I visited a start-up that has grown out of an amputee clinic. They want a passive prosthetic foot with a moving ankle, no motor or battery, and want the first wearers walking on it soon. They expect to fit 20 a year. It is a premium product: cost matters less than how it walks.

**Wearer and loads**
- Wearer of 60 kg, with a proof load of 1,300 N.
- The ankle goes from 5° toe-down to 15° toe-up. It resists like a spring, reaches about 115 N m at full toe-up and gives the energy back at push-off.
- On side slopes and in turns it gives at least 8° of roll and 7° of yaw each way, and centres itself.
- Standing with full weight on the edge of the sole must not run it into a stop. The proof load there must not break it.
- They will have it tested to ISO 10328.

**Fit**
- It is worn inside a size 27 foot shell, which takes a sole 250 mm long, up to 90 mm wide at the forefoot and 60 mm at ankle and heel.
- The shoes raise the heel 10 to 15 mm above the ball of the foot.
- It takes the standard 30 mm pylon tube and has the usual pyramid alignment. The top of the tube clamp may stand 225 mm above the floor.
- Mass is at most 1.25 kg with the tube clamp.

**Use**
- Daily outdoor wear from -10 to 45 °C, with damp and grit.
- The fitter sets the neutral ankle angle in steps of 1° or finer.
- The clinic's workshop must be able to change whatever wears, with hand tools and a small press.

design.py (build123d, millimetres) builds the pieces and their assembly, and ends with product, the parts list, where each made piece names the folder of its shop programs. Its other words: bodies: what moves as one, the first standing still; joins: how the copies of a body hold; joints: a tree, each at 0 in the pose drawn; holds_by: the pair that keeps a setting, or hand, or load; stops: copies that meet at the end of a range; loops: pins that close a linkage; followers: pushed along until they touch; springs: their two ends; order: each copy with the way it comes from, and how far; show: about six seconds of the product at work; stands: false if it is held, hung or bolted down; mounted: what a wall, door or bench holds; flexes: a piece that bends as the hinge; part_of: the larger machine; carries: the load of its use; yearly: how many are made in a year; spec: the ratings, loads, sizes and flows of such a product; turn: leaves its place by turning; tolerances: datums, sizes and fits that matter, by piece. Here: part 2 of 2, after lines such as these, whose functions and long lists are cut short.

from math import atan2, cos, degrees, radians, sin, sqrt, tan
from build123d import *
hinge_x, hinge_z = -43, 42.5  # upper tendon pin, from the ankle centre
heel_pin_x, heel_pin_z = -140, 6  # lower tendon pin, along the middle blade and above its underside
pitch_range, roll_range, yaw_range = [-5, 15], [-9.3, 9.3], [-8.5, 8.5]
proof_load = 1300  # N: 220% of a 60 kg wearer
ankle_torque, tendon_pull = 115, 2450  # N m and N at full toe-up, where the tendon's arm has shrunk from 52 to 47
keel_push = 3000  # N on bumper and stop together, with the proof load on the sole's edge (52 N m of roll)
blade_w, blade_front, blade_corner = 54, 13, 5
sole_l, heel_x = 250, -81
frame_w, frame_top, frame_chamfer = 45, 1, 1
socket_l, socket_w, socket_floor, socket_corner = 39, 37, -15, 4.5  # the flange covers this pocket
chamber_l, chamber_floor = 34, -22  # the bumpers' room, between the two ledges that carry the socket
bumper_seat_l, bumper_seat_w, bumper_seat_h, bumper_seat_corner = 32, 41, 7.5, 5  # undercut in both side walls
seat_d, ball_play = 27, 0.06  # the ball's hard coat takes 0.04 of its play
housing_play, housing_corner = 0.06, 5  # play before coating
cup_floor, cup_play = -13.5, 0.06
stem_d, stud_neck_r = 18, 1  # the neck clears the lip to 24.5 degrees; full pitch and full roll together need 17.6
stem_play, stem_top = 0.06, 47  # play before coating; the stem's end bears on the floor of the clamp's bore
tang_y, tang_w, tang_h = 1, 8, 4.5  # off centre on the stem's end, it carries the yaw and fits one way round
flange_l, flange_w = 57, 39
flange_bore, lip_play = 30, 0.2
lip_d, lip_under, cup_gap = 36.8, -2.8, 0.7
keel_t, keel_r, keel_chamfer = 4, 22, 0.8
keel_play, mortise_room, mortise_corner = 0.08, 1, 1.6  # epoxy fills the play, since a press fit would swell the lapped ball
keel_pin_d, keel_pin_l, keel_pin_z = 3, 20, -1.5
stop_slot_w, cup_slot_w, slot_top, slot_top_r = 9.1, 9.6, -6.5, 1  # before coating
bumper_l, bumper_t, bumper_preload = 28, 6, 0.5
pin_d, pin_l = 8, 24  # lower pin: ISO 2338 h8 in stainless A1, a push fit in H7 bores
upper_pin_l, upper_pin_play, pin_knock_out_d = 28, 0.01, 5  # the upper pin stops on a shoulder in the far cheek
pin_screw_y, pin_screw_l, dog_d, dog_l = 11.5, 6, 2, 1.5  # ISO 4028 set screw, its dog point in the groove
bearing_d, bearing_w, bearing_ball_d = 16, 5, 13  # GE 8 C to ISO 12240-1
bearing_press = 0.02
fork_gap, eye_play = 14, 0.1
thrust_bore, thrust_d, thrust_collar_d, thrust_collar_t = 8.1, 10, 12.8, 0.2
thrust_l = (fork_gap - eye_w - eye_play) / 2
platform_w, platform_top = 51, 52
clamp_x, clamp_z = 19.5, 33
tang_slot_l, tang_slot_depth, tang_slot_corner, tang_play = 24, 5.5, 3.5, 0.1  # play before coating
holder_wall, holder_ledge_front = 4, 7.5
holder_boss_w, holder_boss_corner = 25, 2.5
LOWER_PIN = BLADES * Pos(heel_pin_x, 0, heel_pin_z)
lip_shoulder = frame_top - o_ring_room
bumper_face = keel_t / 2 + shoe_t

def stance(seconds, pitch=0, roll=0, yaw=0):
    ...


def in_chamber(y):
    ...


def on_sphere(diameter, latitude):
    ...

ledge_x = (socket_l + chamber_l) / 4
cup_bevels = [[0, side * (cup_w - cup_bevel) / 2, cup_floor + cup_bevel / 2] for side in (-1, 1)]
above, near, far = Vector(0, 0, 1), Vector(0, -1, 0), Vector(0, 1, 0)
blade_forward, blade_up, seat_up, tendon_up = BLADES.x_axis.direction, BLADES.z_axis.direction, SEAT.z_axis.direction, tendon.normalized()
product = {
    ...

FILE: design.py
    "show": [
        stance(0.6, pitch=pitch_range[0]),  # heel strike
        stance(1.4, pitch=pitch_range[1]),  # the shank rolls over the foot and winds up the fork
        stance(0.8, roll=roll_range[1]),  # push-off, and the next step lands on a side slope
        stance(1.1, roll=roll_range[0]),
        stance(0.8, pitch=8, yaw=yaw_range[1]),  # turning on the loaded foot
        stance(0.7, pitch=8, yaw=yaw_range[0]),
        stance(0.6),
    ],
    "carries": [{"on": ["Shank connector-1"], "newtons": proof_load}],
    "stands": False, "mounted": ["Lower blade-1"], "part_of": "prosthetic leg",  # the sole lies in a shell and shoe, heel raised; in swing the foot hangs on the pylon
    "tolerances": {
        "Tube connector": {"general": "ISO 2768-mK", "datums": [[platform_w / 3, 0, platform_top], [0, 0, clamp_z]],  # a millimetre of hinge offset is 3% of stiffness
                           "features": [{"at": [0, 0, clamp_z], "d": stem_d, "size": "H7"},
                                        {"at": [hinge_x, -pin_screw_y, hinge_z], "d": pin_d, "size": "H7", "position": 0.2},
                                        *[{"at": [hinge_x - pin_d, side * fork_gap / 2, hinge_z], "place": 0.025} for side in (-1, 1)],
                                        *[{"at": [0, tang_y + side * (tang_w + tang_play) / 2, stem_top + 2], "place": 0.015} for side in (-1, 1)]]},
        "Ankle frame": {"general": "ISO 2768-mK", "datums": [[0, flange_w / 2, frame_top]],
                        "features": [{"at": [ledge_x, 0, socket_floor], "place": 0.03},
                                     *[{"at": [0, side * socket_w / 2, slot_top], "place": 0.015} for side in (-1, 1)],
                                     *[{"at": [side * socket_l / 2, 0, slot_top], "place": 0.015} for side in (-1, 1)],
                                     *[{"at": [0, side * bumper_seat_w / 2, chamber_floor + 1], "place": 0.05} for side in (-1, 1)]]},
        "Socket housing": {"general": "ISO 2768-fH", "datums": [[ledge_x, socket_w / 4, socket_floor]],
                           "features": [{"at": [0, cup_slot_w / 2 + 1, cup_floor], "place": 0.03}, *[{"at": bevel, "place": 0.02} for bevel in cup_bevels],
                                        *[{"at": [0, side * (socket_w - housing_play) / 2, slot_top], "place": 0.015} for side in (-1, 1)],
                                        *[{"at": [side * (socket_l - housing_play) / 2, socket_w / 4, slot_top], "place": 0.015} for side in (-1, 1)],
                                        *[{"at": [ledge_x, side * stop_slot_w / 2, cup_floor], "place": 0.03} for side in (-1, 1)]]},
        "Ball stud": {"general": "ISO 2768-fH", "datums": [[0, -stem_d / 3, stem_top], [(stem_d - stem_play) / 2, 0, clamp_z]],
                      "features": [{"at": [0, 0, clamp_z], "d": stem_d - stem_play, "size": "h8"},
                                   {"at": on_sphere(seat_d - ball_play, -45), "size": "h8", "ra": 0.2},
                                   {"at": [0, keel_pin_l / 3, keel_pin_z], "d": keel_pin_d, "size": "H7"},
                                   *[{"at": [keel_pin_d, side * (keel_t + keel_play) / 2, slot_top], "place": 0.02} for side in (-1, 1)],
                                   *[{"at": [0, tang_y + side * tang_w / 2, stem_top + 2], "place": 0.015} for side in (-1, 1)]]},
        "Keel": {"general": "ISO 2768-fH", "datums": [[0, -keel_t / 2, socket_floor]], "features": [{"at": [0, keel_t / 2, socket_floor], "place": 0.005, "ra": 0.4}]},
        "Bumper": {"general": "ISO 2768-mK", "datums": [[0, bumper_face, bumper_t / 2]],
                   "features": [{"at": [0, bumper_seat_w / 2 + bumper_preload, bumper_t / 2], "place": 0.15}]},
        "Socket cup": {"general": "ISO 2768-fH", "datums": cup_bevels,
                       "features": [{"at": on_sphere(seat_d, -45), "size": "H9", "position": 0.06, "ra": 0.8}, {"at": [0, cup_slot_w / 2 + 1, cup_floor], "place": 0.03}]},
        "Lip ring": {"general": "ISO 2768-fH", "datums": [[(flange_bore + lip_d) / 4, 0, lip_shoulder]],
                     "features": [{"at": [0, 0, lip_under + 1], "d": lip_d, "size": "h10"}, {"at": [0, 0, lip_under / 2], "d": seat_d, "size": "H9"},
                                  {"at": on_sphere(seat_d, 10), "size": "H9", "position": 0.06, "ra": 0.8}]},
        "Spring holder": {"general": "ISO 2768-mK", "datums": [[holder_ledge_front - 1, blade_w / 3, -heel_pin_z]],
                          "features": [{"at": [0, (fork_gap + holder_boss_w) / 4, 0], "d": pin_d, "size": "H7"},
                                       *[{"at": [0, side * fork_gap / 2, -pin_d], "place": 0.025} for side in (-1, 1)]]},
        "Upper link": {"general": "ISO 2768-mK", "features": [{"at": [0, 0, 0], "d": bearing_d - bearing_press, "size": "JS6"}]},
        "Lower link": {"general": "ISO 2768-mK", "features": [{"at": [0, 0, 0], "d": bearing_d - bearing_press, "size": "JS6"}]},
        "Thrust washer": {"general": "ISO 2768-fH", "datums": [[(thrust_bore + thrust_d) / 4, 0, thrust_l]], "features": [{"at": [thrust_d / 2, 0, 0], "place": 0.015}]},
        "Upper pin": {"general": "ISO 2768-fH", "features": [{"at": [0, 0, 0], "d": pin_d - upper_pin_play, "size": "h6"}]},
    },
    "spec": {"size": [sole_l, None, None], "use": "worn, outdoor", "celsius": [-10, 45],
             "grams": 1000,
             "loads": [{"joint": "ankle", "newton_metres": ankle_torque}, {"on": "Spring holder-1", "newtons": tendon_pull, "way": tendon_up, "at": LOWER_PIN.position},
                       {"on": "Keel-1", "newtons": keel_push, "way": far, "at": in_chamber(-keel_t / 2)}]},
}
